**Background**

Vacuum pumps on semiconductor process tools discharge silane, arsine, phosphine and hydrogen, thinned with nitrogen. These gases burn in air or are poisonous, and must not travel through the plant untreated. We need an exhaust gas abatement unit that stands beside one tool, burns the gases in natural gas flames and passes the products and oxide dust to the plant's scrubber.

**Goals**

- Burn the waste gas continuously, with up to 100 slm of inert gas in it.
- Use no more than 20 slm of natural gas and 250 W.
- Cut the fuel on loss of flame, draught, gas or dry air pressure, on an open service panel, and before the exhaust reaches 250 °C. No single stuck valve or switching contact may keep fuel on. Restart only by a person.
- Sweep any fuel leak inside the cabinet into the exhaust.
- Let the burning space be brushed out, and igniters changed, in place with hand tools.

**Constraints**

- 100 units a year.
- At most 1,000 mm long, 600 mm deep and 800 mm high overall, and 100 kg.
- Indoors, 20 to 30 °C. No water supply or drain.
- Exhaust duct: ISO-K 100, horizontal at one end, axis at most 150 mm above the floor. It draws 130 to 230 L/s, measured as air entering the unit, and lets its end move 3 mm.
- Waste gas: two KF40 lines at high level, each hanging up to 3 kg on the unit, and one 1/2 in face-seal line.
- Supplies: natural gas at 1.9 kPa on 1/2 in tube; dry air at 5.5 bar and nitrogen on 3/8 in tube; 115 V through an IEC C14 inlet.
- A remote controller starts the unit and can stop the tool's gases on a signal.
- Burner controls to UL 372 or EN 298, fuel valves to EN 161.
- No opening may admit a 12 mm test finger.

# The design

## What the draught gives and demands

The duct supplies the suction, so I need no fan. ISO-K 100 has a bore of 102 mm, and 4 in pipe with a 6 mm wall has 102.3 mm, an area of 8,220 mm².

- Speed: 0.130 / 0.00822 = 15.8 m/s at least, 0.230 / 0.00822 = 28 m/s at most.
- Velocity head: 0.6 × 15.8² = 150 Pa, rising to 0.6 × 28² = 470 Pa. A differential switch set to 120 Pa can prove that flow.
- Heating: 10 kW of fuel / (0.130 × 1.2 × 1,005) = 64 K at the least draught, before the waste gas adds its own heat.
- Combustion air: 16.4 slm of gas × 9.6 = 157 slm.

## Where a flame can live

A natural gas flame travels at about 0.4 m/s, so it can't hold in a bare stream at 16 m/s. The burners need shelter, yet also air.

| Choice | Alternative | Why it loses |
|---|---|---|
| Burners in a riser that stands on a horizontal pipe | Burners in the pipe itself | 15.8 to 28 m/s blows across them |
| 4 in pipe | 6 in pipe, bore about 154 mm | 7 m/s gives only 29 Pa; the switch's range starts at 50 Pa |
| Burner air scooped from the pipe | Plant dry air | 157 slm for the fuel alone, drawn continuously |
| Cooling by excess air | Water quench | Boiling away 10 kW takes about 14 L/h, and the dust becomes slurry with no drain |
| Two fuel valves in series | One valve | One stuck valve keeps the fuel on |

Waste gas enters at the top of the riser, sinks through two flames and joins the pipe. A 3 mm plate parts the riser's mouth. Its lip dips into the top of the pipe's bore and turns some air up the upstream half; air, flame and waste gas come down the other half. I estimate 430 slm of scooped air or more, to be tested.

A 45° baffle just downstream covers the upper part of the bore and turns the flame towards the pipe's axis. Its lower edge ends 3.5 mm above that axis.

## Lighting it and watching it

The two igniters stand 90° apart, with their nozzle lips 27 mm from the riser's axis. Each has a 10 mm disc on its electrode, 2.5 mm beyond the lip. The bare electrode has 4 mm round it in the nozzle and more in the block, so the spark jumps at the lip.

A 2.1 mm jet meters fuel to each igniter, and a needle valve trims it over six turns of 0.75 mm. A little dry air keeps the nozzles and the flame scanner's window swept.

The flame relay purges for 30 s before it sparks. At 130 L/s that is 3,900 L, or 29 changes of the 132 L cabinet.

Every safety switch lies in series with the valves' own 24 V current, so a stuck contactor can't bypass one. The contactor holds itself in and drops out when any of them opens, so start must be pressed again at the controller. After a flame fault the relay stays locked out until its reset button is pressed.

## A cabinet that air passes through

Room air enters by 6 mm slots in the left end and the top, passes the gas parts and leaves by the pipe's mouth. The 104 slots of 352 mm² give 36,600 mm², over four times the pipe's bore. The pipe's mouth has a rounded bell, which evens the flow at the pitot probes, and a screen.

The frame is 813 × 457 × 356 mm. Stainless shields stand between the hot pipe and the electrics and gas parts. The gas cock's handle passes through a slot in the left panel only when it is shut, so that panel can't come off with the cock open.

## Hot pipe, cold frame

From its fixed foot to the outlet face, the pipe grows 673 × 16 × 10⁻⁶ × 180 = 1.9 mm at 200 °C. The foot is welded to the pipe and bolted down; the other support is a saddle with a U-bolt that lets the pipe slide. A ring on the pipe moves in the outlet panel's 132 mm hole, and that hole also passes over the 130 mm flange.

Above the cabinet 145 mm of riser would stand bare, at up to 430 °C by estimate. Two folded halves with 6 mm slots guard it, 46 mm off the pipe and up to 7 mm below its flange. Four screws free them for cleaning.

A 3 kg line hangs 126 mm out from the foot of its elbow: 29.4 × 126 / 3,480 mm³ = 1.1 MPa in the 50 × 2 mm tube. Both inlets end inside the cabinet's footprint, so the lines can't tip it.

## Pieces for a hundred a year

This volume suits laser cutting, folding, bending and machining from stock, with drilling jigs but no moulds or dies made for one piece.

| Pieces | Material | Process and what it asks |
|---|---|---|
| Frame, base pan | S235 | Sawn 25 mm tube and folded 2.5 mm sheet, welded, powder coated; rivet nuts, since a 1.5 mm wall holds two M4 threads |
| Panels, floor | DC01, 1.5 and 2 mm | Laser-cut, flat, powder coated |
| Heat shields, saddle, hatch, riser guard | 304 | Laser-cut; folded where needed |
| Pipe, riser, scoop, baffle | 316L | Sawn pipe and laser-cut plate, TIG welded, passivated |
| Riser flange, purge ring, cover | 316L | Laser-cut blanks, turned, drilled in a jig |
| Igniter blocks; nozzles | 316L; 310 | Milled from flat bar; turned |
| Needle valves | 316L, 17-4PH stem, PTFE packing | Turned, ports milled |
| Gas and air tubes | 316L | Annealed tube, bent |
| Intake bell, air manifold | 6061-T6 | Turned or milled |
| Gaskets | Graphite, mica | Cut from sheet; both stand the heat |

I buy what carries a listing or a standard: shut-off valves, flame relay, scanner, regulators, switches, transformers, KF clamps and tube fittings.

## Building round the chamber

1. Weld and coat the frame. Weld the chamber, with the scoop in the riser before the riser goes on the pipe.
2. Fit floor, saddle, shields and transformers. Lower the chamber in, slide it right and bolt its foot.
3. Fit bell, screen, sensors, scanner, igniters and electrical plate.
4. Screw on the operator's panel, built on the bench. Bring the gas train in from the left end.
5. Drop in the igniter and scanner tubes, and wire the transformers, valves and switches.
6. Close the ends and top, fit the relay, lay the mains and control wiring, stack the inlet head and close the guard round the riser.
7. Test leaks and interlocks, and close the service panel.

## Verdicts

The model that follows still lacks five things that I ask for in the table and below it: the slim relay, a scanner and flame relay for each burner, a second switch for each trip, a guard at the outlet, and a way to hold back the waste gas left in the lines if the draught fails. Every one of them must be in before it is released.

| Target | Verdict |
|---|---|
| 1,000 × 600 × 800 mm | Met: 872 × 523 × 697 mm with the pipe hot and the needle valves open; under 730 mm high with a clamp bolt swung up |
| 100 kg | To be tested: estimates run from 76 to 84 kg |
| 100 a year | Met: no made piece needs a mould or die of its own |
| Draught 130 to 230 L/s | Flow proving met: at least 150 Pa, or 140 Pa with the cabinet's air at 40 °C, against a 120 Pa trip; flame holding to be tested |
| Waste gas with 100 slm inert | To be tested by firing |
| 20 slm of fuel | To be tested: estimate 16.4 slm |
| 250 W | Met: two 80 W transformers and about 26 W at 24 V with the second scanner and flame relay, under 210 W with losses |
| Fuel cut before 250 °C | To be tested: the exhaust thermostat opens at 200 °C, but its lag and the mixing of the gas at its stem are unproved |
| Other trips, stuck parts, manual restart | Met for loss of both flames, draught or pressure, an open panel, a stuck valve or contactor, and restart by a start button at the controller while the contactor is sound; missed for restart with a stuck contactor, unless the controller stops the unit when the ready signal stays away, for loss of one flame of two, and for a trip switch that itself sticks closed. A slim relay that drops out with the contactor, its contact in series with the holding one, must keep a stuck contactor from restarting the unit; its coil needs one more terminal, and the two bring the row of devices from 244 to 255 mm on a 250 mm rail, so a longer rail and the wiring have to be worked out |
| Leaks swept out | To be tested with smoke: the cabinet's air leaves by the pipe's mouth, but its corners are unproved |
| Cleaning and igniters in place | Met: with the riser's guard off, two clamps, the small line's nut and eight bolts open the riser; behind the service panel, two screws, two tube nuts and a boot free an igniter |
| 3 kg on each inlet | Met: 1.1 MPa, where 316L yields at 170 MPa cold and over 90 MPa at 430 °C |
| Duct end moves 3 mm | Met: 1.9 mm; the pipe would have to average over 280 °C to grow 3 mm |
| 12 mm finger | Met with the lines connected: the widest free opening is the 10 mm handle slot, and two cables fill the 15 mm grommet in the top |
| Duct axis, connections | Met: 130 mm of the 150 mm allowed; ISO-K 100, two KF40, 1/2 in face seal, 1/2 in gas tube, 3/8 in air and nitrogen tubes, C14 |
| No water or drain | Met |
| Room at 20 to 30 °C | To be tested with the firing |
| Listed controls and valves | Met by bought parts: flame relay to UL 372 and EN 298, fuel valves to EN 161 class A |

Five weak spots remain. The pipe's mouth is open to the cabinet, so if the draught fails, waste gas can reach the room. I must ask the buyer to set the controller to stop the tool's gases when the flame signal drops; how to hold back what is still in the lines has to be worked out before release. One scanner watches both flames and can't tell that a single one is out. Each burner needs its own scanner, aimed at the root of that flame alone, since both flames blow towards the riser's axis, and the loss of either flame must shut both valves. The aim has to be tested, and it costs two new ports in the riser in place of the present one, more load at 24 V and a second flame relay on the crowded top, as this one reads a single scanner. Each trip has one switch, so a switch that sticks closed no longer protects; each needs a second one in series, for which room has to be found. With the added scanner and flame relay these switches will carry 0.85 + 0.05 + 0.17 = 1.07 A, too much for a 1 A contact, so the airflow, air and gas switches are rated at 2 A. The riser's wall may reach 430 °C by estimate; a thermostat trips at 550 °C, and the first unit must be fired over the whole range of draught. That firing must also show how hot the riser's guard and the inlet head above it become. At the outlet 42 mm of hot pipe and flange stand bare outside the cabinet; a guard that leaves room for the duct's claws has to be worked out.

design.py (build123d, millimetres) builds the pieces and their assembly, and ends with product, the parts list, where each made piece names the folder of its shop programs. Its other words: bodies: what moves as one, the first standing still; joins: how the copies of a body hold; joints: a tree, each at 0 in the pose drawn; stops: copies that meet at the end of a range; springs: their two ends; order: each copy with the way it comes from, and how far; show: about six seconds of the product at work; yearly: how many are made in a year; spec: the ratings, loads, sizes and flows of such a product; turn: leaves its place by turning; drives: what moves each axis; tools: tool points with their payload; harnesses: wires and cables with their ends, holds and runs, cut to length. Part 1 of 5:

FILE: design.py
"""Burnbox: a 4-inch point-of-use exhaust oxidiser with two natural gas igniters."""

import math

from build123d import *


# Threads: major diameter, pitch
M4, M5, M6, M8, M14 = (4, 0.7), (5, 0.8), (6, 1), (8, 1.25), (14, 2)
G1_8, G1_4, G1_2 = (9.73, 0.907), (13.16, 1.337), (20.96, 1.814)  # ISO 228
UN9_16, UN3_4 = (14.29, 1.27), (19.05, 1.27)  # 3/8 and 1/2 compression ends
FACE_SEAL, TAIL_SEAL = (22.23, 1.814), (14.29, 1.411)  # 7/8-14 of the 1/2 face seal, 9/16-18 of the 1/4
PLUG_THREAD, NOZZLE_THREAD = (14, 1.25), (16, 1)
STEM_THREAD, BONNET_THREAD = (8, 0.75), (18, 1)
LAMP_THREAD, BUTTON_THREAD, DRAUGHT_THREAD = (8, 0.75), (22, 1.5), (66, 1.5)
CLEAR = {4: 4.5, 5: 5.5, 6: 6.6, 8: 9}
CLINCH_HOLE = {4: 5.4, 5: 6.4}
RIVET_NUT = {M4: (6, 7, 8, 4.5), M6: (9, 10, 12, 6.5)}  # hole, countersunk head, length when set, threaded length
STUD_FLANGE, WASHER_T = 0.8, 0.8
TAP_DRILL = {M4: 3.3, M5: 4.2, M6: 5, G1_8: 8.8, G1_4: 11.8, STEM_THREAD: 7.3, PLUG_THREAD: 12.8, NOZZLE_THREAD: 15, BONNET_THREAD: 17}
PORT = {G1_8: (9.5, 12.5), G1_4: (12.5, 16.5)}  # tapped depth, which leaves the tap's lead over two pitches beyond the stub; drilled depth
RELIEF = {G1_2: (18, 4), NOZZLE_THREAD: (14.4, 2), BONNET_THREAD: (16.4, 2)}  # behind a male thread: diameter, width
DRILL_POINT, LEAD_IN, EDGE = 0.3, 0.3, 0.5  # length of a 118 degree point in diameters; chamfers of holes and of outer edges
STUB = {G1_8: 7, G1_4: 9}

# Frame and panels
LENGTH, HEIGHT = 813, 356
DEPTH = 457
TUBE, TUBE_WALL, BEARER_WALL, TUBE_R, SADDLE_BOLT_Y = 25, 1.5, 3, 3.5, 30
SHEET, PLATE = 1.5, 2
PANEL_HOLE = 5  # wide for M4, over a frame that is drilled after welding
PAN_T, PAN_HIGH = 2.5, 43
PAN_WINDOW = (440, 280, 20)  # under the floor, between the bearers: length, width, corner radius
END_X, SIDE_Y, TOP_Z = LENGTH / 2, DEPTH / 2, HEIGHT + SHEET
RAIL_X, RAIL_Y = END_X - TUBE / 2, SIDE_Y - TUBE / 2
LOW_Z, MID_Z, HIGH_Z = TUBE / 2, HEIGHT / 2, HEIGHT - TUBE / 2
SILL_Z, CROSS_Z = PAN_T + TUBE / 2, PAN_HIGH + 9  # the bottom rails lie on the pan, the cross rails behind its rims
POST_Z = (SILL_Z + HIGH_Z) / 2
PANEL_LONG, PANEL_HIGH, PANEL_DEEP, TOP_LONG, PANEL_R = 810, 350, 453, 808, 2
END_PANEL_HIGH = 309  # it ends over the pan's rim and comes straight off
END_PANEL_Z = MID_Z + (PANEL_HIGH - END_PANEL_HIGH) / 2
SIDE_SCREW_X = [RAIL_X * k / 3 for k in (-3, -1, 1, 3)]
TOP_SCREW_X = [RAIL_X * k / 2 for k in range(-2, 3)]
END_SCREW_Y = [-170, 0, 170]
SIDE_SCREWS = [(x, z) for z in (LOW_Z, HIGH_Z) for x in SIDE_SCREW_X] + [(-RAIL_X, MID_Z), (RAIL_X, MID_Z)]
END_SCREWS = [(y, z) for z in (CROSS_Z, HIGH_Z) for y in END_SCREW_Y] + [(-RAIL_Y, MID_Z), (RAIL_Y, MID_Z)]
TOP_SCREWS = [(x, y) for y in (-RAIL_Y, RAIL_Y) for x in TOP_SCREW_X] + [(-RAIL_X, 0), (RAIL_X, 0)]
FLOOR_LONG, FLOOR_UNDER, FLOOR_SCREW_X = 760, PAN_T + TUBE, [-350, 0, 350]
FLOOR_Z = FLOOR_UNDER + PLATE
FLOOR_SCREWS = [(x, y) for y in (-RAIL_Y, RAIL_Y) for x in FLOOR_SCREW_X]
ANCHORS, ANCHOR_ACCESS = [(x, y) for x in (-360, 360) for y in (-95, 95)], 24  # M8 holding-down bolts, and the holes over them for a socket
CROSS_LONG = DEPTH - 2 * TUBE
MEMBERS = {  # length, wall, thread of its rivet nuts, their places (x, z) in the -y wall and (x, y) in the top wall
    "Bottom rail": (LENGTH, TUBE_WALL, M4, [(x, LOW_Z - SILL_Z) for x in SIDE_SCREW_X], [(x, 0) for x in FLOOR_SCREW_X]),
    "Bottom cross rail": (CROSS_LONG, TUBE_WALL, M4, [(x, 0) for x in END_SCREW_Y], []),
    "Post": (HEIGHT - TUBE - FLOOR_UNDER, TUBE_WALL, M4, [(MID_Z - POST_Z, 0)], [(MID_Z - POST_Z, 0)]),
    "Top rail": (LENGTH, TUBE_WALL, M4, [(x, 0) for x in SIDE_SCREW_X], [(x, 0) for x in TOP_SCREW_X]),
    "Top cross rail": (CROSS_LONG, TUBE_WALL, M4, [(x, 0) for x in END_SCREW_Y], [(0, 0)]),
    "Bearer": (CROSS_LONG, BEARER_WALL, M6, [], [(side * SADDLE_BOLT_Y, 0) for side in (-1, 1)]),
}
SLOT_LONG, SLOT_WIDE, SLOT_PITCH, SLOT_ROWS = 60, 6, 14, 80  # air slots
INTAKE_SLOTS, TOP_SLOTS, TOP_SLOTS_X = (24, 3), (2, 16), 295
TOP_HOLE, COLLAR_D, COLLAR_CIRCLE, COLLAR_GAP, PIPE_HOLE = 234, 272, 254, 0.5, 118
HATCH_LONG, HATCH_FROM, HATCH_TO, HATCH_LAP, HATCH_R = 380, 20, 188, 18, 6  # the opening over the fuel train
GUARD_R, GUARD_JOINT, GUARD_TOE, GUARD_HIGH, GUARD_SLOT, GUARD_FOOT = 103, 114, 120, 138, 90, 12  # round the riser above the top, clear of the flange's nuts
LABEL_X, FILM, TAG = -4, 0.3, 1
UPPER_LABEL, LOWER_LABEL, LABEL_SEAM_Z = (104, 79), (128, 101), 235
AIR_TAG, AIR_TAG_AT, GAS_TAG, GAS_TAG_AT = (39, 20), (-374, 250), (49, 23), (-373, 118)

# Chamber: 4 in schedule 40 pipe
PIPE_D, PIPE_WALL = 114.3, 6
PIPE_R, BORE_R = PIPE_D / 2, PIPE_D / 2 - PIPE_WALL
RISER_X = -160
PIPE_Z, MOUTH_X, OUTLET_X = 130, -305, 450
ISO_D, ISO_T, ISO_BORE, ISO_NECK, CLAW_GROOVE = 130, 12, 102, 108, (125, 115, 2)  # ISO 1609, ISO-K 100
ISO_LONG, OUTLET_HOLE, OUTLET_RING_D, OUTLET_RING_SLIT = 22, ISO_D + 2, 128, 3.5  # the outlet panel comes off over the flange
WELD_GAP, SOCKET_PLAY, TUBE_PLAY = 0.1, 0.5, 0.3
SLIP_ON = 116.1  # ASME B16.5 bore for 4 in pipe, which may be 115.1 across
OPENING_D, COPE_EARS = 100, 26
MOUTH_D, MOUTH_T, MOUTH_CIRCLE, MESH, MESH_PITCH = 150, 5, 136, 10, 12
BELL_T, BELL_R = 13, 12
BAFFLE_T, BAFFLE_ANGLE, BAFFLE_X, BAFFLE_SHORT = 3, 45, RISER_X + 106, 8
SCOOP_T, SCOOP_WIDE, SCOOP_TOP, SCOOP_KNEE = 3, 102, 88, 45  # heights over the pipe's axis
SCOOP_LIP, SCOOP_ANGLE, SCOOP_NOSE, SCOOP_TAPER = 25, 30, 87, 20  # the lip's length and slope, the width of its edge and the length that narrows to it
JACKET_R, JACKET_FROM, JACKET_TO, JACKET_SEAM, JACKET_NOTCH = 65, 192, 350, 1, 24  # the riser's shield; its seam in degrees
FOOT_X, FOOT_WIDE, FOOT_T, FOOT_R, FOOT_BELOW, FOOT_SHOULDER = -245, 140, 4, 5, 25, 13  # welded to the pipe up to FOOT_BELOW under its axis
SADDLE_X, SADDLE_WIDE, SADDLE_T = 300, 150, 3
SADDLE_TOE, SADDLE_WEB, SADDLE_NOTCH, SADDLE_FLOOR_HOLE = -14, 22, (96, 10), 8  # toe and web from the bolts
SADDLE_HIGH, U_BOLT_R = PIPE_Z - 35 - FLOOR_Z, PIPE_R + 4
BOSS_IN, BOSS_OUT = 49, 80  # ends of the welded bosses, from the pipe's axis
SENSOR_HOLE, SENSOR_BOSS_D, SENSOR_BORE = 16, 20, 7
BRANCH_HOLE, BRANCH_D = 25, 28  # sight tube and igniter bosses
SIGHT_OUT, SIGHT_BORE, SIGHT_FLARE, SIGHT_NIPPLE = 125, 13, 19, 14
SIGHT_PORT_Z, SIGHT_PORT_TAP, SCANNER_WASHER, SCANNER_SOCKET = -10, 12, 2, 15
SCANNER_D, SCANNER_LONG, SCANNER_GLAND = 36, 62, (-28, 0, 48)
WAIST_D, WAIST_FROM, WAIST_TO = 22, 20, 54  # the sight tube's heat break, behind its face
SENSOR_Z, SIGHT_ANGLE, PROBE_ANGLE, PROBE_LONG = 205, 135, 45, 50  # the flame probe ends beside the flames
RISER_LIMIT_ANGLE = 330  # where the flames pass down and the wall is hottest
TAP_X, TAP_ANGLES, LIMIT_X, EXHAUST_PROBE_X = -274, (45, -75), 260, 345
BARB_X, PITOT_TOP, DRAUGHT_BARB = 7, 26, 14  # the pairs of hose barbs
PITOT_LONG, PITOT_HOLES, STATIC_HOLES, STATIC_ANGLE = 70, (38, 50, 62), (44, 56), 39

# Igniters
IGNITER_Z, IGNITER_ANGLES = 235, (270, 0)
IGNITER_FLANGE, IGNITER_BORE, IGNITER_SCREW = 8, 20, 17
BURNER_IN, DISC_D, DISC_T = 27, 10, 1.5  # the lip of each nozzle, from the riser's axis, and the electrode's disc before it
BLOCK_WIDE, BLOCK_BELOW, BLOCK_ABOVE, BLOCK_LONG, MICA = 45, 15, 25, 60, 1
BLOCK_R = BOSS_OUT + MICA
FUEL_PORT, AIR_PORT, JET = 43, 16, 2.1
NOZZLE_D, NOZZLE_BORE, NOZZLE_LONG, SPARK_GAP = 14, 11, BLOCK_R - BURNER_IN, 2.5
PILOT_D, PILOT_LONG = IGNITER_BORE - 0.2, 8  # centres the nozzle, and so the spark gap, in the boss
NOZZLE_STUB, NOZZLE_SOCKET, PLUG_SOCKET = 9, 12, 15
NOZZLE_FLATS, NOZZLE_FLAT_Z, NOZZLE_FLAT_LONG = 17, -6, 8
ELECTRODE_D, INSULATOR = 3, [(3, -24), (4.5, -12), (4.5, 1), (7.5, 4), (7.5, 9), (6, 10.5), (6, 45)]  # radius and height over the seat

# Inlet head: diameter and bolt circle of a 4 in class 150 flange
FLANGE_D, BOLT_CIRCLE, BOLTS = 228.6, 190.5, 8
FLANGE_Z, FLANGE_T, RING_T, COVER_T, GASKET_T = 504, 16, 14, 13, 1.5
BOLT_HOLE = 16.5  # coarse for M14, and passes a 5/8 in bolt
RING_Z = FLANGE_Z + FLANGE_T + GASKET_T
COVER_Z = RING_Z + RING_T + GASKET_T
HEAD_Z = COVER_Z + COVER_T
RISER_SOCKET, COVER_SOCKET, RING_SOCKET = 8, 5, 6
GROOVE_IN, GROOVE_OUT, GROOVE_FLOOR, RING_CHAMFER, RING_FLARE, PURGE_JETS, JET_ANGLE = 66, 74, 3.5, 3, 5, 12, 30
JET_FACE = RING_CHAMFER / math.tan(math.radians(JET_ANGLE))
SPIGOT_D, SPIGOT_HIGH, SPIGOT_RECESS = 113, 5, 4.5  # under the purge ring; it stays off the floor as the gasket is squeezed
PURGE_Z, PURGE_ELBOW_R = RING_Z + RING_T / 2, 146
PURGE_BORE, PURGE_JET, PURGE_JET_LONG = 6, 2, 17
ELBOW_D, ELBOW_WALL, ELBOW_R, ELBOW_X, ELBOW_Z = 50, 2, 70, 32, 625
ELBOW_LEG = ELBOW_Z - ELBOW_R - HEAD_Z + COVER_SOCKET
KF50_D, KF50_RECESS, KF40_D, KF40_RECESS = 75, 52.2, 55, 41.2  # ISO 2861
KF_RIM, KF_RECESS_DEEP, KF_WEB, KF_SLOPE = 3, 2.5, 3.9, math.tan(math.radians(15))
KF_LONG, KF_HUB, KF_SOCKET, ELBOW_END = 10, 54, 5, 7  # the weld lies outside the clamp, clear of the sealing face and the bend
REDUCER_LONG, REDUCER_NECK, REDUCER_LAND, REDUCER_R = 40, 39, 9, 2.5
CLAMP_X = ELBOW_X + ELBOW_R + ELBOW_END - KF_SOCKET + KF_LONG + KF_WEB / 2
INLET_X = CLAMP_X + KF_WEB / 2 + REDUCER_LONG
CLAMP_D, CLAMP_BORE, CLAMP_WIDE, CLAMP_BOLT, CLAMP_PIN, CLAMP_LUG = 88, 60, 20, 52, 44, 11
CLAMP_FORK, CLAMP_LINK, CLAMP_RIVET, CLAMP_EYE, CLAMP_BOLT_END = 5.2, 14, 4, 6, 27
CLAMP_SEAM, LINK_T, LINKS_AT = 0.4, 3, (-4, 4)
CLAMP_AJAR, CLAMP_SWING, BOLT_SWING, SLACK_NUT = 60, 64, 198, 5 * 360  # the jaw opens on to the inlet cover, the slack wing nut on to the fixed jaw
PORT_FOOT, PORT_TOP, PORT_KNEES, BEAD_Z, GLAND_LONG = (-12, 40), (-50, 60), (561, 622), 673, 28

# Tubes and their compression fittings
PLANT_AIR, PLANT_GAS = 9.53, 12.7  # the plant's 3/8 and 1/2 in tubes
AIR_TUBE, FUEL_TUBE, PURGE_TUBE, INLET_TUBE = 6, 8, 10, 12
WALL, PORT_WALL = 1, 2  # the port tube stands in the open
BEND = {AIR_TUBE: 15, FUEL_TUBE: 20, INLET_TUBE: 20}
FERRULE_NUT = {AIR_TUBE: (14, 12, 14), FUEL_TUBE: (16, 13.5, 16), PURGE_TUBE: (17.5, 14, 17), INLET_TUBE: (22, 17, 22)}  # across flats, length, socket depth
CORNER, LEG = 12, 12  # small elbows and tees: port face to tube axis, and corner to tube end
LARGE_CORNER, LARGE_LEG, GAUGE_CORNER = 16, 14, 20
CONNECTOR_SEAT = 9  # port face to tube end
RESTRICTOR_SEAT, CHECK_SEAT = 22, 35  # port face to bead: the restrictor passes under the fuel tube's nut as the igniter is drawn out
SEAL_T, TAIL_GLAND = 0.7, 15  # gasket of a face seal; gland of the 1/4 size

# Operator's side
WINDOW_X, WINDOW_Z, WINDOW, WINDOW_R = 196.5, 176, (302, 187), 12
FUEL_PANEL, FUEL_SCREW_GRID = (324, 212), (303, 191)
FUEL_SCREWS = [(WINDOW_X + i * FUEL_SCREW_GRID[0] / 2, WINDOW_Z + k * FUEL_SCREW_GRID[1] / 2) for i in (-1, 1) for k in (-1, 1)]
GAUGE_AT, GAUGE_HOLE = (243, 189), 62
GAUGE_D, GAUGE_DEEP, GAUGE_NECK, GAUGE_STUD, GAUGE_WASHER = 68, 28, 8, 48, 2
BRACKET_WIDE, BRACKET_LONG, BRACKET_HOLE, BRACKET_FOOT_HOLE = 34, 112, 22, 6.5
VALVE_X, VALVE_Z, LAMP_Z = (181, 98), 161, 213
KNOB_D, KNOB_FROM, KNOB_TO, KNOB_RIM, KNOB_HUB, KNOB_DISH, KNOB_DISH_DEEP = 35, 38, 57, 9, 16, 20, 0.6
VALVE_D, VALVE_BACK, VALVE_FLAT, VALVE_INLET, VALVE_SEAT, SEAT_D = 35, -50, 15.5, -22, -28, 4
STEM_D, STEM_END, STEM_FLAT, STEM_TURNS, SET_SCREW = 6, 50, 2.5, 6, 43
STEM_NECK, STEM_TAP_END, STEM_PLAY = -3, -5, 0.1
GLAND_FLATS, GLAND_DEEP, GLAND_WALL, GLAND_RELIEF, GLAND_HOLE = 22, 14, 3, (18.4, 3), 6.5
PACKING_D, PACKING_FLOOR, PACKING_WASHER, PACKING_LONG, BONNET_END, GLAND_END = 12.1, 12, 1.6, 6, 24, 26
DRAUGHT_AT, DRAUGHT_D, DRAUGHT_DIAL, DRAUGHT_PIVOT, DRAUGHT_SWING = (-27, 176), 74, 53, -19, 70
STOP_AT, STOP_PLATE, STOP_PLATE_TOP, STOP_PLATE_BELOW, STOP_TRAVEL = (-122, 176), 51, 32, 20, 5
SUPPLY_X, GAS_Z, AIR_Z = -332, 118, 251
DRAUGHT_HOLE, GAS_HOLE, AIR_HOLE, BONNET_HOLE, LAMP_HOLE = 66.5, 19.5, 14.7, 18.5, 8.3
BUTTON_HOLE = 22.3  # IEC 60947-5-1, size D22

# Fuel train and air train
BULKHEAD_HEX, COCK_INLET, COCK_OUTLET = 15, 21, 12
COCK_Y, COCK_STEM = SIDE_Y - BULKHEAD_HEX - COCK_INLET, END_X + SHEET + SUPPLY_X + 2
HANDLE, HANDLE_HIGH, HANDLE_SLOT = (50, 5.5), 10, (54, 10)  # outside the intake panel, which passes it only with the cock shut
TRAIN_Y, TRAIN_Z, INLET_LOOP_Y, SUPPLY_DROP_X = 130, FLOOR_Z + 28, 67, 20
STRAINER_X, STRAINER_LONG, REGULATOR_LONG, TEE_LONG, NIPPLE = SUPPLY_X + LARGE_CORNER, 33, 60, 50, 8
REGULATOR_X = STRAINER_X + STRAINER_LONG + REGULATOR_LONG / 2
TEE_X = REGULATOR_X + (REGULATOR_LONG + TEE_LONG) / 2
BODY_LONG, BODY_WIDE, BODY_HIGH, BODY_FOOT, BODY_SCREW_Y, TEST_TAP_X = 50, 30, 49, (24, 76), 31, 5
SEATS_X = [TEE_X + (TEE_LONG + BODY_LONG) / 2 + k * (BODY_LONG + NIPPLE) for k in range(2)]
SEAT_Z, ORIFICE, PLUNGER_D, PLUNGER_LONG, PLUNGER_POCKET, LIFT = 39, 5, 10, 28, 12, 2.5
SEAT_RIM, SEAT_HIGH, WELL_D, SOLENOID_STUB, FEED_X, GALLERY = 7, 2, 19, 7, -6.5, 8
PORT_Z = TRAIN_Z - FLOOR_Z
COIL_FROM, COIL_TO = 11, 43  # over the valve body
SPRING_D, SPRING_WIRE = 5, 0.5
AIR_REGULATOR = 40
AIR_REGULATOR_Y = SIDE_Y - BULKHEAD_HEX - AIR_REGULATOR / 2
MANIFOLD_Y = AIR_REGULATOR_Y - AIR_REGULATOR / 2 - NIPPLE
MANIFOLD, MANIFOLD_LONG, MANIFOLD_BORE, MANIFOLD_PORTS = 25, 92, 7, (70, 22, 46)
FUEL_RUN_Z, AIR_RUN_Z, AIR_RUN_Y = 343, 325, 80

# Flame relay
RELAY_X, RELAY_Y = 133, -19
BASE, BASE_HIGH, BASE_T, BASE_R = 127, 55.5, 1.2, 4
KNOCKOUT_D, KNOCKOUT_X, KNOCKOUT_Z, KNOCKOUT_TIE, PIP_D, PIP_X, PIP_Z = 22, 38.5, 26.5, 4, 5, 13, 35
HOOD, HOOD_TOP, HOOD_HIGH, HOOD_R, HOOD_CORNER = 130, 123, 130, 9, 5
LIP, LIP_FROM, LIP_TO, FLARE_TO, FLARE_R = 133, 49.5, 56, 60, 4
HOOD_WALL, DRAFT = 2.5, 1
RIB_T, RIB_IN, RIB_HIGH, RIB_PITCH = 1.5, 62, 26, 45
DECK, DECK_Z, DECK_T, CAN, CAN_TOP = 120, 50, 3, 96, 110  # the plug-in chassis
DECK_POSTS, POST_AT, POST_D, POST_TAP = [(-54, 25), (54, 25)], (0, 22), 8, 11  # two posts carry the chassis, and one on it the cover
STRIP_Y, STRIP_POLES, STRIP_PITCH, STRIP_WIDE, STRIP_HIGH, STRIP_ENTRY = -32, 12, 8, 17, 13, 5
BASE_SCREWS, BASE_EARTH = [(-20, 15), (25, -52)], (48, 8)
BASE_ENTRY, BASE_ENTRY_D = (0, 35), 28  # in its floor, round the grommet for the valve wires
BASE_HOLES = {CLEAR[4]: BASE_SCREWS, M4[0]: [BASE_EARTH], BASE_ENTRY_D: [BASE_ENTRY]}
RESET_AT, RESET_D, RESET_TOP, RESET_TRAVEL = (-32, 34), 8, 140, 2
RESET_FOOT, RESET_COLLAR = 98, (12, 2)
GROMMET_AT, GROMMET_HOLE, CABLE_D = (135, 100), 20, 5.7
GROMMETS = [GROMMET_AT, (RELAY_X + BASE_ENTRY[0], RELAY_Y + BASE_ENTRY[1])]

# Electrics
TRANSFORMER_X, TRANSFORMER_Y, TRANSFORMER_GRID = (-215, -75), -155, (116, 60)
TRANSFORMER, BUSHING_X, BUSHING_TOP, PRIMARY_AT = (100, 80, 85), 25, 105, (-25, -10)
AIRFLOW_AT, INTERLOCK_AT = (-335, -150), (28, -195)
AIRFLOW_D, AIRFLOW_Z, AIRFLOW_BARB, AIRFLOW_HOLES = 80, 43, 95, [(-32, -18), (-32, 18)]
FLOOR_EARTH, END_EARTH = (355, -185), (-135, 205)
FRAME_EARTH_Z, BOND_X, BOND_Y, BOND_Z = 240, 300, 182, 305  # earth studs on the posts and on the panels that come off
SHIELD_X, SHIELD_LONG, SHIELD_HIGH, SHIELD_Y, SHIELD_T, SHIELD_SCREWS = -8, 508, 160, 64, 0.8, (-140, 0, 140)
SHIELD_TOE, SHIELD_WEB, SHIELD_LIP = -8, 11, 23  # from the screws
SHIELD_FOOT, SHIELD_ARCH = 330, 22  # beyond its foot it stands clear of the chamber's foot and the floor loom
BACK_X, BACK_Y, BACK_LONG, BACK_HIGH, BACK_SCREWS = 195, -108, 280, 215, (-125, -85, 85, 125)
BACK_FOOT, BACK_TOE, BACK_RETURN = 52, 62, 16  # from the plate's face to its screws, its toe and the edges of its sides
DIN_Z, DIN_LONG, DUCT_Z, DIN_SCREW, EARTH_AT = 112, 250, (28, 196), 100, (128, 150)  # on the electrical plate
DIN_HIGH, TIE_HIGH, DUCT_WIDE, DUCT_BEAD, DUCT_DEEP = 7.5, 5, 30, 31, 40
DUCT_SLOTS, DUCT_PITCH, MAINS_LANE, LOW_LANE = 12, 20, 31, 16  # the lanes' distances from the plate
# Rail devices: width, height, depth, height of the front, depth of the shoulders, poles, their pitch
END_CLAMP, BREAKER, SUPPLY = (8, 45, 28, 30, 20, 0, 0), (17.8, 85, 68, 45, 44, 1, 17.8), (35, 90, 55, 45, 44, 4, 7.5)
CONTACTOR, TERMINAL_ROW = (45, 58, 73, 35, 51, 5, 8.5), (130, 47.7, 42, 33.4, 31.5, 25, 5.2)
# The terminal row from the left: the terminals of one net are bridged, and each clamp takes one wire
TERMINALS = {"L FUSED": 2, "N": 2, "PE": 4, "L SAFE": 1, "SPARK": 2, "0V": 5, "24V SAFE": 1, "VALVE 1": 1, "VALVE 2": 2, "HELD": 2, "CHAIN": 2, "LIMIT": 1}
ROW = [net for net, count in TERMINALS.items() for _ in range(count)]
INLET_AT, SOCKET_AT, JACKS_AT = (-165, 270), (-110, 270), [(60, 290), (100, 290)]  # y and z on the right end
INLET_CUTOUT = (27.5, 47.5)  # for the IEC 60320 C14 entry module
INLET_TABS = {"L": (-4, 17.5), "N": (4, 17.5), "PE": (0, -11.5)}

X, Y, Z = Vector(1, 0, 0), Vector(0, 1, 0), Vector(0, 0, 1)
UP = (Align.CENTER, Align.CENTER, Align.MIN)
CUT = Mode.SUBTRACT


def at(origin, z_dir=Z, x_dir=None):
    """The place whose own z points along z_dir; unless x_dir says otherwise, its own y is upright."""
    level = Z.cross(z_dir)
    return Plane(origin, x_dir or (level if level.length > 1e-6 else X), z_dir).location


def heading(angle):
    return X.rotate(Axis.Z, angle)


def circle_of(d, count, start):
    return [heading(start + 360 * k / count) * d / 2 for k in range(count)]


def spot(place, x=0, y=0, z=0):
    return (place * Pos(x, y, z)).position


def on_riser(angle, z, r):
    return at(Vector(RISER_X, 0, z) + heading(angle) * r, heading(angle))


def on_pipe(x, lean, r):
    way = Z.rotate(Axis.X, lean)
    return at(Vector(x, 0, PIPE_Z) + way * r, way, X)


def on_rear(x, z, out=0):
    return at((x, SIDE_Y + out, z), Y)


def on_right(y, z, out=0):
    return at((END_X + out, y, z), X)


def nut_seats(side, top):
    """Where the rivet nuts of a frame member sit."""
    return [at((x, -TUBE / 2, z), -Y) for x, z in side] + [at((x, y, TUBE / 2)) for x, y in top]


PIPE_BOSSES = [(TAP_X, lean) for lean in TAP_ANGLES] + [(LIMIT_X, 0), (EXHAUST_PROBE_X, 0)]
RISER_BOSSES = [(PROBE_ANGLE, SENSOR_Z), (RISER_LIMIT_ANGLE, SENSOR_Z)]
RISER_HOLES = [(angle, IGNITER_Z, BRANCH_HOLE) for angle in (*IGNITER_ANGLES, SIGHT_ANGLE)] + [(*place, SENSOR_HOLE) for place in RISER_BOSSES]
JACKET_SLOTS = [(angle, z, BRANCH_D + TUBE_PLAY if d == BRANCH_HOLE else JACKET_NOTCH) for angle, z, d in RISER_HOLES]
MOUTH_SCREWS = circle_of(MOUTH_CIRCLE, 4, 45)
BOLT_HOLES = circle_of(BOLT_CIRCLE, BOLTS, 180 / BOLTS)
JET_MOUTHS = [(p + Z * JET_FACE / 2, (p.normalized() * JET_FACE + Z * RING_CHAMFER).normalized()) for p in circle_of(2 * BORE_R + RING_CHAMFER, PURGE_JETS, 180 / PURGE_JETS)]
COVER_PORTS = [(place, d - 2 * wall, d + TUBE_PLAY) for place, d, wall in (((-ELBOW_X, 0), ELBOW_D, ELBOW_WALL), ((ELBOW_X, 0), ELBOW_D, ELBOW_WALL), (PORT_FOOT, INLET_TUBE, PORT_WALL))]  # place, bore, socket
IGNITERS = [on_riser(angle, IGNITER_Z, BLOCK_R) for angle in IGNITER_ANGLES]
SIGHT = on_riser(SIGHT_ANGLE, IGNITER_Z, SIGHT_OUT)
FUEL_PORTS = [spot(place, 0, BLOCK_ABOVE, FUEL_PORT) for place in IGNITERS]
AIR_PORTS = [spot(place, 0, BLOCK_ABOVE, AIR_PORT) for place in IGNITERS] + [spot(SIGHT, 0, BRANCH_D / 2, SIGHT_PORT_Z)]
AIR_OUTLETS = [Vector(SUPPLY_X, MANIFOLD_Y - along, AIR_Z + MANIFOLD / 2) for along in MANIFOLD_PORTS]
COLLAR_HOLES = circle_of(COLLAR_CIRCLE, 6, 30)[:3]
GUARD_HOLES = circle_of(COLLAR_CIRCLE, 4, 45)[:2]
GUARD_FEET = [(RISER_X - p.X, -p.Y) for p in GUARD_HOLES]
HATCH_HOLES = [(side * (HATCH_LONG + HATCH_LAP) / 2, y) for y, sides in ((HATCH_FROM, (-1, 1)), (HATCH_TO + HATCH_LAP / 2, (-1, 0, 1))) for side in sides]
COLLAR_SCREWS = [(RISER_X - p.X, -p.Y) for p in COLLAR_HOLES] + [(RISER_X + x, y) for x, y in HATCH_HOLES]
TOP_NUTS = COLLAR_SCREWS + [(RELAY_X + x, RELAY_Y + y) for x, y in BASE_SCREWS] + GUARD_FEET
SHIELD_FEET = [(SHIELD_X + x, side * SHIELD_Y) for side in (-1, 1) for x in SHIELD_SCREWS]
TRANSFORMER_FEET = [(x + i * TRANSFORMER_GRID[0] / 2, TRANSFORMER_Y + k * TRANSFORMER_GRID[1] / 2) for x in TRANSFORMER_X for i in (-1, 1) for k in (-1, 1)]
AIRFLOW_FEET = [(AIRFLOW_AT[0] + x, AIRFLOW_AT[1] + y) for x, y in AIRFLOW_HOLES]
BACK_FEET = [(BACK_X + x, BACK_Y - BACK_FOOT) for x in BACK_SCREWS]
INTERLOCK_FEET = [(INTERLOCK_AT[0] + x, INTERLOCK_AT[1]) for x in (-10, 10)]
BODY_FEET = [(x, TRAIN_Y + side * BODY_SCREW_Y) for x in SEATS_X for side in (-1, 1)]
FLOOR_NUTS = SHIELD_FEET + TRANSFORMER_FEET + AIRFLOW_FEET + BACK_FEET + INTERLOCK_FEET + BODY_FEET
SADDLE_FEET = [(x, side * SADDLE_BOLT_Y) for x in (FOOT_X, SADDLE_X) for side in (-1, 1)]
BACK_NUTS = [(side * DIN_SCREW, z) for z in (DIN_Z, *DUCT_Z) for side in (-1, 1)]

# Tube runs: diameter, then the corners of the centre line
HEADER_Y, HEADER_Z = SIDE_Y + VALVE_INLET, VALVE_Z - VALVE_FLAT - CORNER
OUTLET_Y = SIDE_Y + VALVE_BACK - CORNER
GAUGE_STEM_Y = SIDE_Y - PLATE - GAUGE_DEEP - GAUGE_NECK - GAUGE_WASHER
GAUGE_LOOP_X = GAUGE_AT[0] + 60
TRAIN_END_X = SEATS_X[1] + BODY_LONG / 2
FUEL_BEADS, AIR_BEADS = [p + Z * CHECK_SEAT for p in FUEL_PORTS], [p + Z * RESTRICTOR_SEAT for p in AIR_PORTS]


def overhead(start, bead, z, lane=None, straight=False):
    """A run that rises from a fitting, crosses at height z (straight, round one corner or along y = lane), and drops on to the gland over a bead."""
    corners = [] if straight else [(start.X, lane, z), (bead.X, lane, z)] if lane else [(start.X, bead.Y, z)]
    return [tuple(start), (start.X, start.Y, z), *corners, (bead.X, bead.Y, z), tuple(bead + Z * (SEAL_T + TAIL_GLAND))]


RUNS = {
    "Port tube": (INLET_TUBE, [(RISER_X + x, y, z) for (x, y), z in zip((PORT_FOOT, PORT_FOOT, PORT_TOP, PORT_TOP), (HEAD_Z - COVER_SOCKET, *PORT_KNEES, BEAD_Z - GLAND_LONG))]),
    "Gas inlet tube": (INLET_TUBE, [(SUPPLY_X, TRAIN_Y - LARGE_LEG, TRAIN_Z), (SUPPLY_X, INLET_LOOP_Y, TRAIN_Z), (SUPPLY_X, INLET_LOOP_Y, GAS_Z), (SUPPLY_X, COCK_Y - COCK_OUTLET, GAS_Z)]),
    "Supply tube": (FUEL_TUBE, [(VALVE_X[1] - LEG, HEADER_Y, HEADER_Z), (SUPPLY_DROP_X, HEADER_Y, HEADER_Z), (SUPPLY_DROP_X, TRAIN_Y, TRAIN_Z), (TRAIN_END_X + CONNECTOR_SEAT, TRAIN_Y, TRAIN_Z)]),
    "Gauge tube": (FUEL_TUBE, [(VALVE_X[0] + LEG, HEADER_Y, HEADER_Z), (GAUGE_LOOP_X, HEADER_Y, HEADER_Z), (GAUGE_LOOP_X, GAUGE_STEM_Y - GAUGE_CORNER, GAUGE_AT[1]), (GAUGE_AT[0] + LEG, GAUGE_STEM_Y - GAUGE_CORNER, GAUGE_AT[1])]),
    "Long fuel tube": (FUEL_TUBE, overhead(Vector(VALVE_X[0], OUTLET_Y, VALVE_Z + LEG), FUEL_BEADS[0], FUEL_RUN_Z)),
    "Short fuel tube": (FUEL_TUBE, overhead(Vector(VALVE_X[1], OUTLET_Y, VALVE_Z + LEG), FUEL_BEADS[1], FUEL_RUN_Z)),
    "Front air tube": (AIR_TUBE, overhead(AIR_OUTLETS[0] + Z * CONNECTOR_SEAT, AIR_BEADS[0], AIR_RUN_Z)),
    "Rear air tube": (AIR_TUBE, overhead(AIR_OUTLETS[1] + Z * CONNECTOR_SEAT, AIR_BEADS[1], FUEL_RUN_Z, AIR_RUN_Y)),
    "Scanner air tube": (AIR_TUBE, overhead(AIR_OUTLETS[2] + Z * CONNECTOR_SEAT, AIR_BEADS[2], AIR_RUN_Z, straight=True)),
}


# Features, used inside BuildPart


def rod(d, start, end, plane=Plane.XY, mode=Mode.ADD):
    """A cylinder along the plane's normal."""
    with Locations(plane.offset(min(start, end))):
        Cylinder(d / 2, abs(end - start), align=UP, mode=mode)


def bore(d, start, end, plane=Plane.XY):
    rod(d, start, end, plane, CUT)


def block(x0, x1, y0, y1, z0, z1, mode=Mode.ADD):
    with Locations(((x0 + x1) / 2, (y0 + y1) / 2, (z0 + z1) / 2)):
        Box(abs(x1 - x0), abs(y1 - y0), abs(z1 - z0), mode=mode)


def turned(*profile, mode=Mode.ADD):
    """A profile of (radius, z), revolved about z."""
    with BuildSketch(Plane.XZ) as half:
        Polygon(*profile, align=None)
    revolve(half.sketch, Axis.Z, mode=mode)


def hexagon(flats, start, end, plane=Plane.XY):
    """A hexagon with its corners chamfered at 30 degrees."""
    low, high, corner = min(start, end), max(start, end), flats * 0.58
    drop = (corner - flats * 0.48) * math.tan(math.radians(30))
    with BuildPart(mode=Mode.PRIVATE) as blank:
        with BuildSketch(Plane.XY.offset(low)):
            RegularPolygon(flats / 2, 6, major_radius=False)
        extrude(amount=high - low)
        turned((0, low), (flats * 0.48, low), (corner, low + drop), (corner, high - drop), (flats * 0.48, high), (0, high), mode=Mode.INTERSECT)
    add(plane.location * blank.part)


def drilled(d, deep, plane):
    """A blind hole that ends in the drill's point, in the face on which the plane lies."""
    bore(d, 0, -deep, plane)
    with Locations(plane.offset(-deep - DRILL_POINT * d)):
        Cone(0, d / 2, DRILL_POINT * d, align=UP, mode=CUT)


def lead_in(d, plane):
    """The chamfer at the mouth of a hole."""
    with Locations(plane.offset(-LEAD_IN)):
        Cone(d / 2, d / 2 + LEAD_IN, LEAD_IN, align=UP, mode=CUT)


def port(size, plane):
    """A pipe port with full thread for the whole of the fitting's stub."""
    deep, hole = PORT[size]
    tapped(size, deep, plane, hole)


def tapped(size, deep, plane, hole=None):
    """A blind tapped hole, drilled three pitches deeper unless hole gives the depth."""
    bore(size[0], 0, -deep, plane)
    drilled(TAP_DRILL[size], hole or deep + 3 * size[1], plane)
    lead_in(size[0], plane)


def threaded_end(size, start, end):
    """A male thread that stands on a shoulder, with its relief and its chamfer."""
    neck, wide = RELIEF[size]
    crest, lead = size[0] / 2, round(0.8 * size[1], 1)
    turned((0, start), (neck / 2, start), (neck / 2, start + wide), (crest, start + wide), (crest, end - lead), (crest - lead, end), (0, end))


def weld_boss(d, hole, out, inner=BOSS_IN):
    """A boss whose face lies at z = 0, so far out from the pipe's axis; its shoulder sits on the pipe and its spigot in the hole."""
    spigot, tip = (hole - SOCKET_PLAY) / 2, inner - out
    turned((0, 0), (d / 2 - EDGE, 0), (d / 2, -EDGE), (d / 2, PIPE_R - out), (spigot, PIPE_R - out), (spigot, tip + EDGE), (spigot - EDGE, tip), (0, tip))


def tube_end(d, seat, plane=Plane.XY):
    """The neck, nut and socket of a compression fitting whose tube ends at seat."""
    flats, long, deep = FERRULE_NUT[d]
    rod(flats * 0.8, seat - 4, seat + deep - 1, plane)
    hexagon(flats, seat + deep - long, seat + deep, plane)
    bore(d, seat, seat + deep, plane)


def hose_union(tip, plane):
    """A barb that ends at tip, with the union nut that clamps a 6 x 4 hose on it."""
    rod(5, 0, tip, plane)
    hexagon(9, tip - 8, tip, plane)


def face(origin, z_dir, x_dir=None):
    return Plane(at(origin, z_dir, x_dir))


def folded(points, t, plane, r=None):
    """The section of sheet t thick about a centre line, bent at an inner radius of r, or of t."""
    line = [Vector(p) for p in points]
    normals = [Z.cross(b - a).normalized() for a, b in zip(line, line[1:])]
    shifts = [normals[0], *((a + b) / (1 + a.dot(b)) for a, b in zip(normals, normals[1:])), normals[-1]]
    sides = {side: [p + s * side * t / 2 for p, s in zip(line, shifts)] for side in (-1, 1)}
    with BuildSketch(plane) as section:
        Polygon(*sides[-1], *reversed(sides[1]), align=None)
        for k in range(1, len(line) - 1):
            for side in sides:
                inner = normals[k - 1].cross(normals[k]).Z * side > 0
                fillet(section.vertices().sort_by_distance(sides[side][k])[0], (r or t) + (0 if inner else t))
    return section.sketch


def holes(places, d):
    """Round holes in the open sketch."""
    with Locations(*places):
        Circle(d / 2, mode=CUT)


def seen_from_rear(places):
    return [(-x, z) for x, z in places]


def sleeve(outer, inner, long):
    with BuildPart() as part:
        rod(outer, 0, long)
        bore(inner, 0, long)
    return part.part


def plaque(size, t):
    with BuildPart() as part:
        with BuildSketch():
            RectangleRounded(*size, 1)
        extrude(amount=t)
    return part.part


def bent_tube(d, corners, wall=WALL):
    """A tube through the corners, with its origin at the first."""
    line = [Vector(p) - Vector(corners[0]) for p in corners]
    with BuildPart() as tube:
        with BuildLine() as path:
            FilletPolyline(*line, radius=BEND[d])
        with BuildSketch(face(line[0], line[1].normalized())):
            Circle(d / 2)
            Circle(d / 2 - wall, mode=CUT)
        sweep(path=path.line)
    return tube.part


# Frame


def frame_tube(long, wall, size, side, top):
    """Square tube along x, drilled and countersunk for rivet nuts in its -y wall and its top wall."""
    hole, head = RIVET_NUT[size][:2]
    with BuildPart() as tube:
        with BuildSketch(Plane.YZ):
            RectangleRounded(TUBE, TUBE, TUBE_R)
            RectangleRounded(TUBE - 2 * wall, TUBE - 2 * wall, TUBE_R - wall, mode=CUT)
        extrude(amount=long / 2, both=True)
        with Locations(*nut_seats(side, top)):
            CounterSinkHole(hole / 2, head / 2, wall + 1, 90)
    return tube.part


def make_top_rail():
    return frame_tube(*MEMBERS["Top rail"])


def make_bottom_rail():
    return frame_tube(*MEMBERS["Bottom rail"])


def make_top_cross_rail():
    return frame_tube(*MEMBERS["Top cross rail"])


def make_bottom_cross_rail():
    return frame_tube(*MEMBERS["Bottom cross rail"])


def make_post():
    return frame_tube(*MEMBERS["Post"])


def make_bearer():
    return frame_tube(*MEMBERS["Bearer"])


def make_base_pan():
    """Its ends are folded up; the bends begin where the bottom rails end."""
    rim, low = END_X + 1.5 * PAN_T, PAN_T / 2
    with BuildPart() as pan:
        extrude(folded([(-rim, PAN_HIGH), (-rim, low), (rim, low), (rim, PAN_HIGH)], PAN_T, Plane.XZ), amount=SIDE_Y, both=True)
        fillet(pan.edges().filter_by(Axis.X).group_by(Axis.Z)[-1], 2 * PANEL_R)
        for place in ANCHORS:
            bore(CLEAR[8], 0, PAN_T, face((*place, 0), Z))
        with BuildSketch():
            RectangleRounded(*PAN_WINDOW)
        extrude(amount=PAN_T, mode=CUT)
    return pan.part


# Panels


def side_panel(t):
    with BuildPart() as panel:
        with BuildSketch():
            with Locations((0, MID_Z)):
                RectangleRounded(PANEL_LONG, PANEL_HIGH, PANEL_R)
            holes(SIDE_SCREWS, PANEL_HOLE)
        extrude(amount=t)
    return panel.part


def make_service_panel():
    return side_panel(SHEET)


def make_operator_panel():
    """Thicker than the others, for a blow on the stop button."""
    with BuildPart() as panel:
        add(side_panel(PLATE))
        with BuildSketch():
            with Locations((-WINDOW_X, WINDOW_Z)):
                RectangleRounded(*WINDOW, WINDOW_R)
            for places, d in ((FUEL_SCREWS, CLEAR[5]), ([DRAUGHT_AT], DRAUGHT_HOLE), ([STOP_AT], BUTTON_HOLE), ([(SUPPLY_X, GAS_Z)], GAS_HOLE), ([(SUPPLY_X, AIR_Z)], AIR_HOLE)):
                with Locations(*seen_from_rear(places)):
                    Circle(d / 2)
        extrude(amount=PLATE, mode=CUT)
    return panel.part


def make_intake_panel():
    with BuildPart() as panel:
        with BuildSketch():
            with Locations((0, END_PANEL_Z)):
                RectangleRounded(PANEL_DEEP, END_PANEL_HIGH, PANEL_R)
                with GridLocations(SLOT_PITCH, SLOT_ROWS, *INTAKE_SLOTS):
                    SlotOverall(SLOT_LONG, SLOT_WIDE, rotation=90, mode=CUT)
            holes(END_SCREWS, PANEL_HOLE)
            with Locations((-COCK_Y, GAS_Z)):
                SlotOverall(*HANDLE_SLOT, rotation=90, mode=CUT)
        extrude(amount=SHEET)
    return panel.part


def make_outlet_panel():
    with BuildPart() as panel:
        with BuildSketch():
            with Locations((0, END_PANEL_Z)):
                RectangleRounded(PANEL_DEEP, END_PANEL_HIGH, PANEL_R)
            holes(END_SCREWS, PANEL_HOLE)
            holes([(0, PIPE_Z)], OUTLET_HOLE)
            holes([SOCKET_AT, *JACKS_AT], BUTTON_HOLE)
            with Locations(INLET_AT):
                RectangleRounded(*INLET_CUTOUT, PANEL_R, mode=CUT)
        extrude(amount=SHEET)
    return panel.part


def make_top_panel():
    with BuildPart() as panel:
        with BuildSketch():
            RectangleRounded(TOP_LONG, PANEL_DEEP, PANEL_R)
            holes(TOP_SCREWS, PANEL_HOLE)
            holes([(RISER_X, 0)], TOP_HOLE)  # passes over the riser's flange
            with Locations((RISER_X, HATCH_FROM)):
                RectangleRounded(HATCH_LONG, HATCH_TO - HATCH_FROM, HATCH_R, align=(Align.CENTER, Align.MIN), mode=CUT)
            holes(TOP_NUTS, CLINCH_HOLE[4])
            holes(GROMMETS, GROMMET_HOLE)
            with Locations((TOP_SLOTS_X, 0)), GridLocations(SLOT_ROWS, SLOT_PITCH, *TOP_SLOTS):
                SlotOverall(SLOT_LONG, SLOT_WIDE, mode=CUT)  # air that sweeps the gas train
        extrude(amount=SHEET)
    return panel.part


def make_floor():
    with BuildPart() as floor:
        with BuildSketch():
            RectangleRounded(FLOOR_LONG, PANEL_DEEP, PANEL_R)
            holes(FLOOR_SCREWS, PANEL_HOLE)
            holes(SADDLE_FEET, SADDLE_FLOOR_HOLE)
            holes(ANCHORS, ANCHOR_ACCESS)
            holes(FLOOR_NUTS, CLINCH_HOLE[4])
        extrude(amount=PLATE)
    return floor.part


def make_collar_half():
    with BuildPart() as collar:
        with BuildSketch():
            Circle(COLLAR_D / 2)
            Circle(PIPE_HOLE / 2, mode=CUT)
            holes(COLLAR_HOLES + GUARD_HOLES, CLEAR[4])
            with Locations((0, COLLAR_GAP / 2)):
                Rectangle(2 * COLLAR_D, COLLAR_D, align=(Align.CENTER, Align.MAX), mode=CUT)
        extrude(amount=SHEET)
    return collar.part


def make_top_hatch():
    """Closes the top behind the riser; under it lie both regulators, the shut-off valves and the flame scanner."""
    with BuildPart() as hatch:
        with BuildSketch():
            with Locations((0, COLLAR_GAP / 2)):
                RectangleRounded(HATCH_LONG + 2 * HATCH_LAP, HATCH_TO + HATCH_LAP, HATCH_R, align=(Align.CENTER, Align.MIN))
            Circle(PIPE_HOLE / 2, mode=CUT)
            holes(HATCH_HOLES, CLEAR[4])
        extrude(amount=SHEET)
    return hatch.part


def make_riser_guard():
    """Half an octagon round the hot riser. The front half is screwed down through the collar; the rear half stands on the hatch,
    is screwed to the front one, and comes off before the hatch."""
    mid, low = GUARD_R + SHIELD_T / 2, SHIELD_T / 2
    corner = mid * math.tan(math.radians(22.5))
    side = [(GUARD_TOE, low), (mid, low), (mid, corner), (corner, mid)]
    with BuildPart() as guard:
        extrude(folded([*side, *[(-x, y) for x, y in reversed(side)]], SHIELD_T, Plane.XY), amount=GUARD_HIGH, dir=Z)
        for angle in (45, 90, 135):
            with BuildSketch(face(Z * GUARD_HIGH / 2, heading(angle))):
                with GridLocations(SLOT_PITCH, 1, 5, 1):
                    SlotOverall(GUARD_SLOT, SLOT_WIDE, rotation=90)
            extrude(amount=COLLAR_D / 2, mode=CUT)
        for p in GUARD_HOLES:
            way = p.normalized()
            with Locations(at(way * mid, way)):
                Box(GUARD_FOOT + 2, 6, 4, mode=CUT)  # bend relief
            extrude(folded([(COLLAR_D / 2 - 3, low), (mid, low), (mid, 8)], SHIELD_T, face((0, 0, 0), way.cross(Z), way)), amount=GUARD_FOOT / 2, both=True)
            bore(CLEAR[4], 0, SHIELD_T, face(p, Z))
        for x in (-GUARD_JOINT, GUARD_JOINT):
            bore(CLEAR[4], 0, SHIELD_T, face((x, 0, GUARD_HIGH / 2), Y))
    return guard.part


def make_voltage_label():
    return plaque(UPPER_LABEL, FILM)


def make_flashback_label():
    return plaque(LOWER_LABEL, FILM)


def make_air_tag():
    return plaque(AIR_TAG, TAG)


def make_gas_tag():
    return plaque(GAS_TAG, TAG)

def make_heat_shield():
    with BuildPart() as shield:
        extrude(folded([(SHIELD_TOE, SHIELD_T / 2), (SHIELD_WEB, SHIELD_T / 2), (SHIELD_WEB, SHIELD_HIGH), (SHIELD_LIP, SHIELD_HIGH)], SHIELD_T, Plane.YZ), amount=SHIELD_LONG / 2, both=True)
        for side in (-1, 1):
            block(side * SHIELD_FOOT / 2, side * SHIELD_LONG, SHIELD_TOE, SHIELD_LIP, 0, SHIELD_ARCH, CUT)
        for x in SHIELD_SCREWS:
            bore(CLEAR[4], 0, SHIELD_T, face((x, 0, 0), Z))
    return shield.part


# Chamber


def make_chamber_foot():
    """The chamber's fixed point: it keeps the riser from turning the pipe, and the pipe from sliding."""
    axis, low = PIPE_Z - FLOOR_Z, FOOT_T / 2
    with BuildPart() as foot:
        extrude(folded([(SADDLE_TOE, low), (SADDLE_WEB, low), (SADDLE_WEB, axis - FOOT_BELOW)], FOOT_T, Plane.XZ, FOOT_R), amount=FOOT_WIDE / 2, both=True)
        chamfer(foot.edges().filter_by(Axis.X).group_by(Axis.Z)[-1], FOOT_SHOULDER)
        bore(PIPE_D, 0, SADDLE_WEB + FOOT_T, face((0, 0, axis), X))
        for side in (-1, 1):
            bore(CLEAR[6], 0, FOOT_T, face((0, side * SADDLE_BOLT_Y, 0), Z))
    return foot.part


def make_saddle():
    low, high = SADDLE_T / 2, SADDLE_HIGH - SADDLE_T / 2
    with BuildPart() as saddle:
        extrude(folded([(SADDLE_TOE, low), (SADDLE_WEB, low), (SADDLE_WEB, high), (SADDLE_TOE, high)], SADDLE_T, Plane.XZ), amount=SADDLE_WIDE / 2, both=True)
        block(SADDLE_TOE, SADDLE_WEB + SADDLE_T, -SADDLE_NOTCH[0] / 2, SADDLE_NOTCH[0] / 2, SADDLE_HIGH - SADDLE_NOTCH[1], SADDLE_HIGH, CUT)
        bore(PIPE_D, 0, SADDLE_WEB + SADDLE_T, face((0, 0, PIPE_Z - FLOOR_Z), X))
        for side in (-1, 1):
            bore(CLEAR[6], 0, SADDLE_T, face((0, side * SADDLE_BOLT_Y, 0), Z))
            bore(CLEAR[8], SADDLE_HIGH - SADDLE_T, SADDLE_HIGH, face((0, side * U_BOLT_R, 0), Z))
    return saddle.part


def make_u_bolt():
    with BuildPart() as bolt:
        with BuildLine(Plane.YZ) as path:
            Line((-U_BOLT_R, -50), (-U_BOLT_R, 0))
            ThreePointArc((-U_BOLT_R, 0), (0, U_BOLT_R), (U_BOLT_R, 0))
            Line((U_BOLT_R, 0), (U_BOLT_R, -50))
        with BuildSketch(face((0, -U_BOLT_R, -50), Z)):
            Circle(M8[0] / 2)
        sweep(path=path.line)
    return bolt.part


def make_main_pipe():
    """Along x, with its origin under the riser."""
    with BuildPart() as pipe:
        rod(PIPE_D, MOUTH_X + MOUTH_T - RISER_X, OUTLET_X - ISO_LONG - RISER_X, Plane.YZ)
        bore(2 * BORE_R, MOUTH_X + MOUTH_T - RISER_X, OUTLET_X - ISO_LONG - RISER_X, Plane.YZ)
        bore(OPENING_D, 0, PIPE_D)
        for x, lean in PIPE_BOSSES:
            bore(SENSOR_HOLE, 0, PIPE_D, face((x - RISER_X, 0, 0), Z.rotate(Axis.X, lean), X))
    return pipe.part


def make_outlet_flange():
    """ISO-K 100 with a weld neck: the duct's centring ring sits in its bore at z = 0, and claws grip the groove in its back."""
    outer, inner, deep = CLAW_GROOVE
    with BuildPart() as flange:
        rod(ISO_D, 0, ISO_T)
        chamfer(flange.edges().filter_by(GeomType.CIRCLE), EDGE)
        rod(ISO_NECK, 0, ISO_LONG)
        bore(ISO_BORE, 0, ISO_LONG)
        lead_in(ISO_BORE, face((0, 0, 0), -Z))
        turned((inner / 2, ISO_T - deep), (outer / 2, ISO_T - deep), (outer / 2, ISO_T), (inner / 2, ISO_T), mode=CUT)
    return flange.part


def make_outlet_ring():
    """Fills the outlet panel's hole, and moves in it as the pipe grows. It is slit, so that it closes on any pipe from 113.5 to 115.1 across."""
    with BuildPart() as ring:
        with BuildSketch():
            Circle(OUTLET_RING_D / 2)
            Circle(PIPE_R + WELD_GAP, mode=CUT)
            Rectangle(OUTLET_RING_SLIT, OUTLET_RING_D, align=(Align.CENTER, Align.MAX), mode=CUT)
        extrude(amount=MOUTH_T)
    return ring.part


def make_riser():
    """Coped to sit on the main pipe, whose axis passes through its origin."""
    with BuildPart() as riser:
        add(sleeve(PIPE_D, 2 * BORE_R, FLANGE_Z + RISER_SOCKET - PIPE_Z))
        bore(2 * PIPE_D, 0, COPE_EARS)
        bore(PIPE_D, -PIPE_D, PIPE_D, Plane.YZ)
        for angle, z, d in RISER_HOLES:
            bore(d, 0, PIPE_D, face((0, 0, z - PIPE_Z), heading(angle)))
    return riser.part


def make_baffle():
    """Half an ellipse, whose upper edge lies on the pipe's bore."""
    lean = math.radians(BAFFLE_ANGLE)
    with BuildPart() as baffle:
        with BuildSketch():
            Ellipse(BORE_R / math.sin(lean), BORE_R)
            with Locations((BAFFLE_SHORT, 0)):
                Rectangle(PIPE_D, PIPE_D, align=(Align.MAX, Align.CENTER), mode=CUT)
        extrude(amount=-BAFFLE_T)
    return baffle.part


def make_air_scoop():
    """Parts the riser's mouth. Its lip turns a share of the draught up the upstream half; air, flames and waste gas go down the other half together."""
    way = heading(180 + SCOOP_ANGLE)
    knee = Vector(0, SCOOP_KNEE)
    nose = knee + way * SCOOP_LIP
    with BuildPart() as scoop:
        extrude(folded([(0, SCOOP_TOP), knee, nose], SCOOP_T, Plane.XZ), amount=SCOOP_WIDE / 2, both=True)
        with BuildSketch(Plane(Pos(nose.X, 0, nose.Y) * Rot(0, -SCOOP_ANGLE, 0))):
            Polygon((0, SCOOP_NOSE / 2), (SCOOP_TAPER, SCOOP_WIDE / 2), (0, SCOOP_WIDE / 2), align=None)
            mirror(about=Plane.XZ)
        extrude(amount=SCOOP_T, both=True, mode=CUT)
    return scoop.part
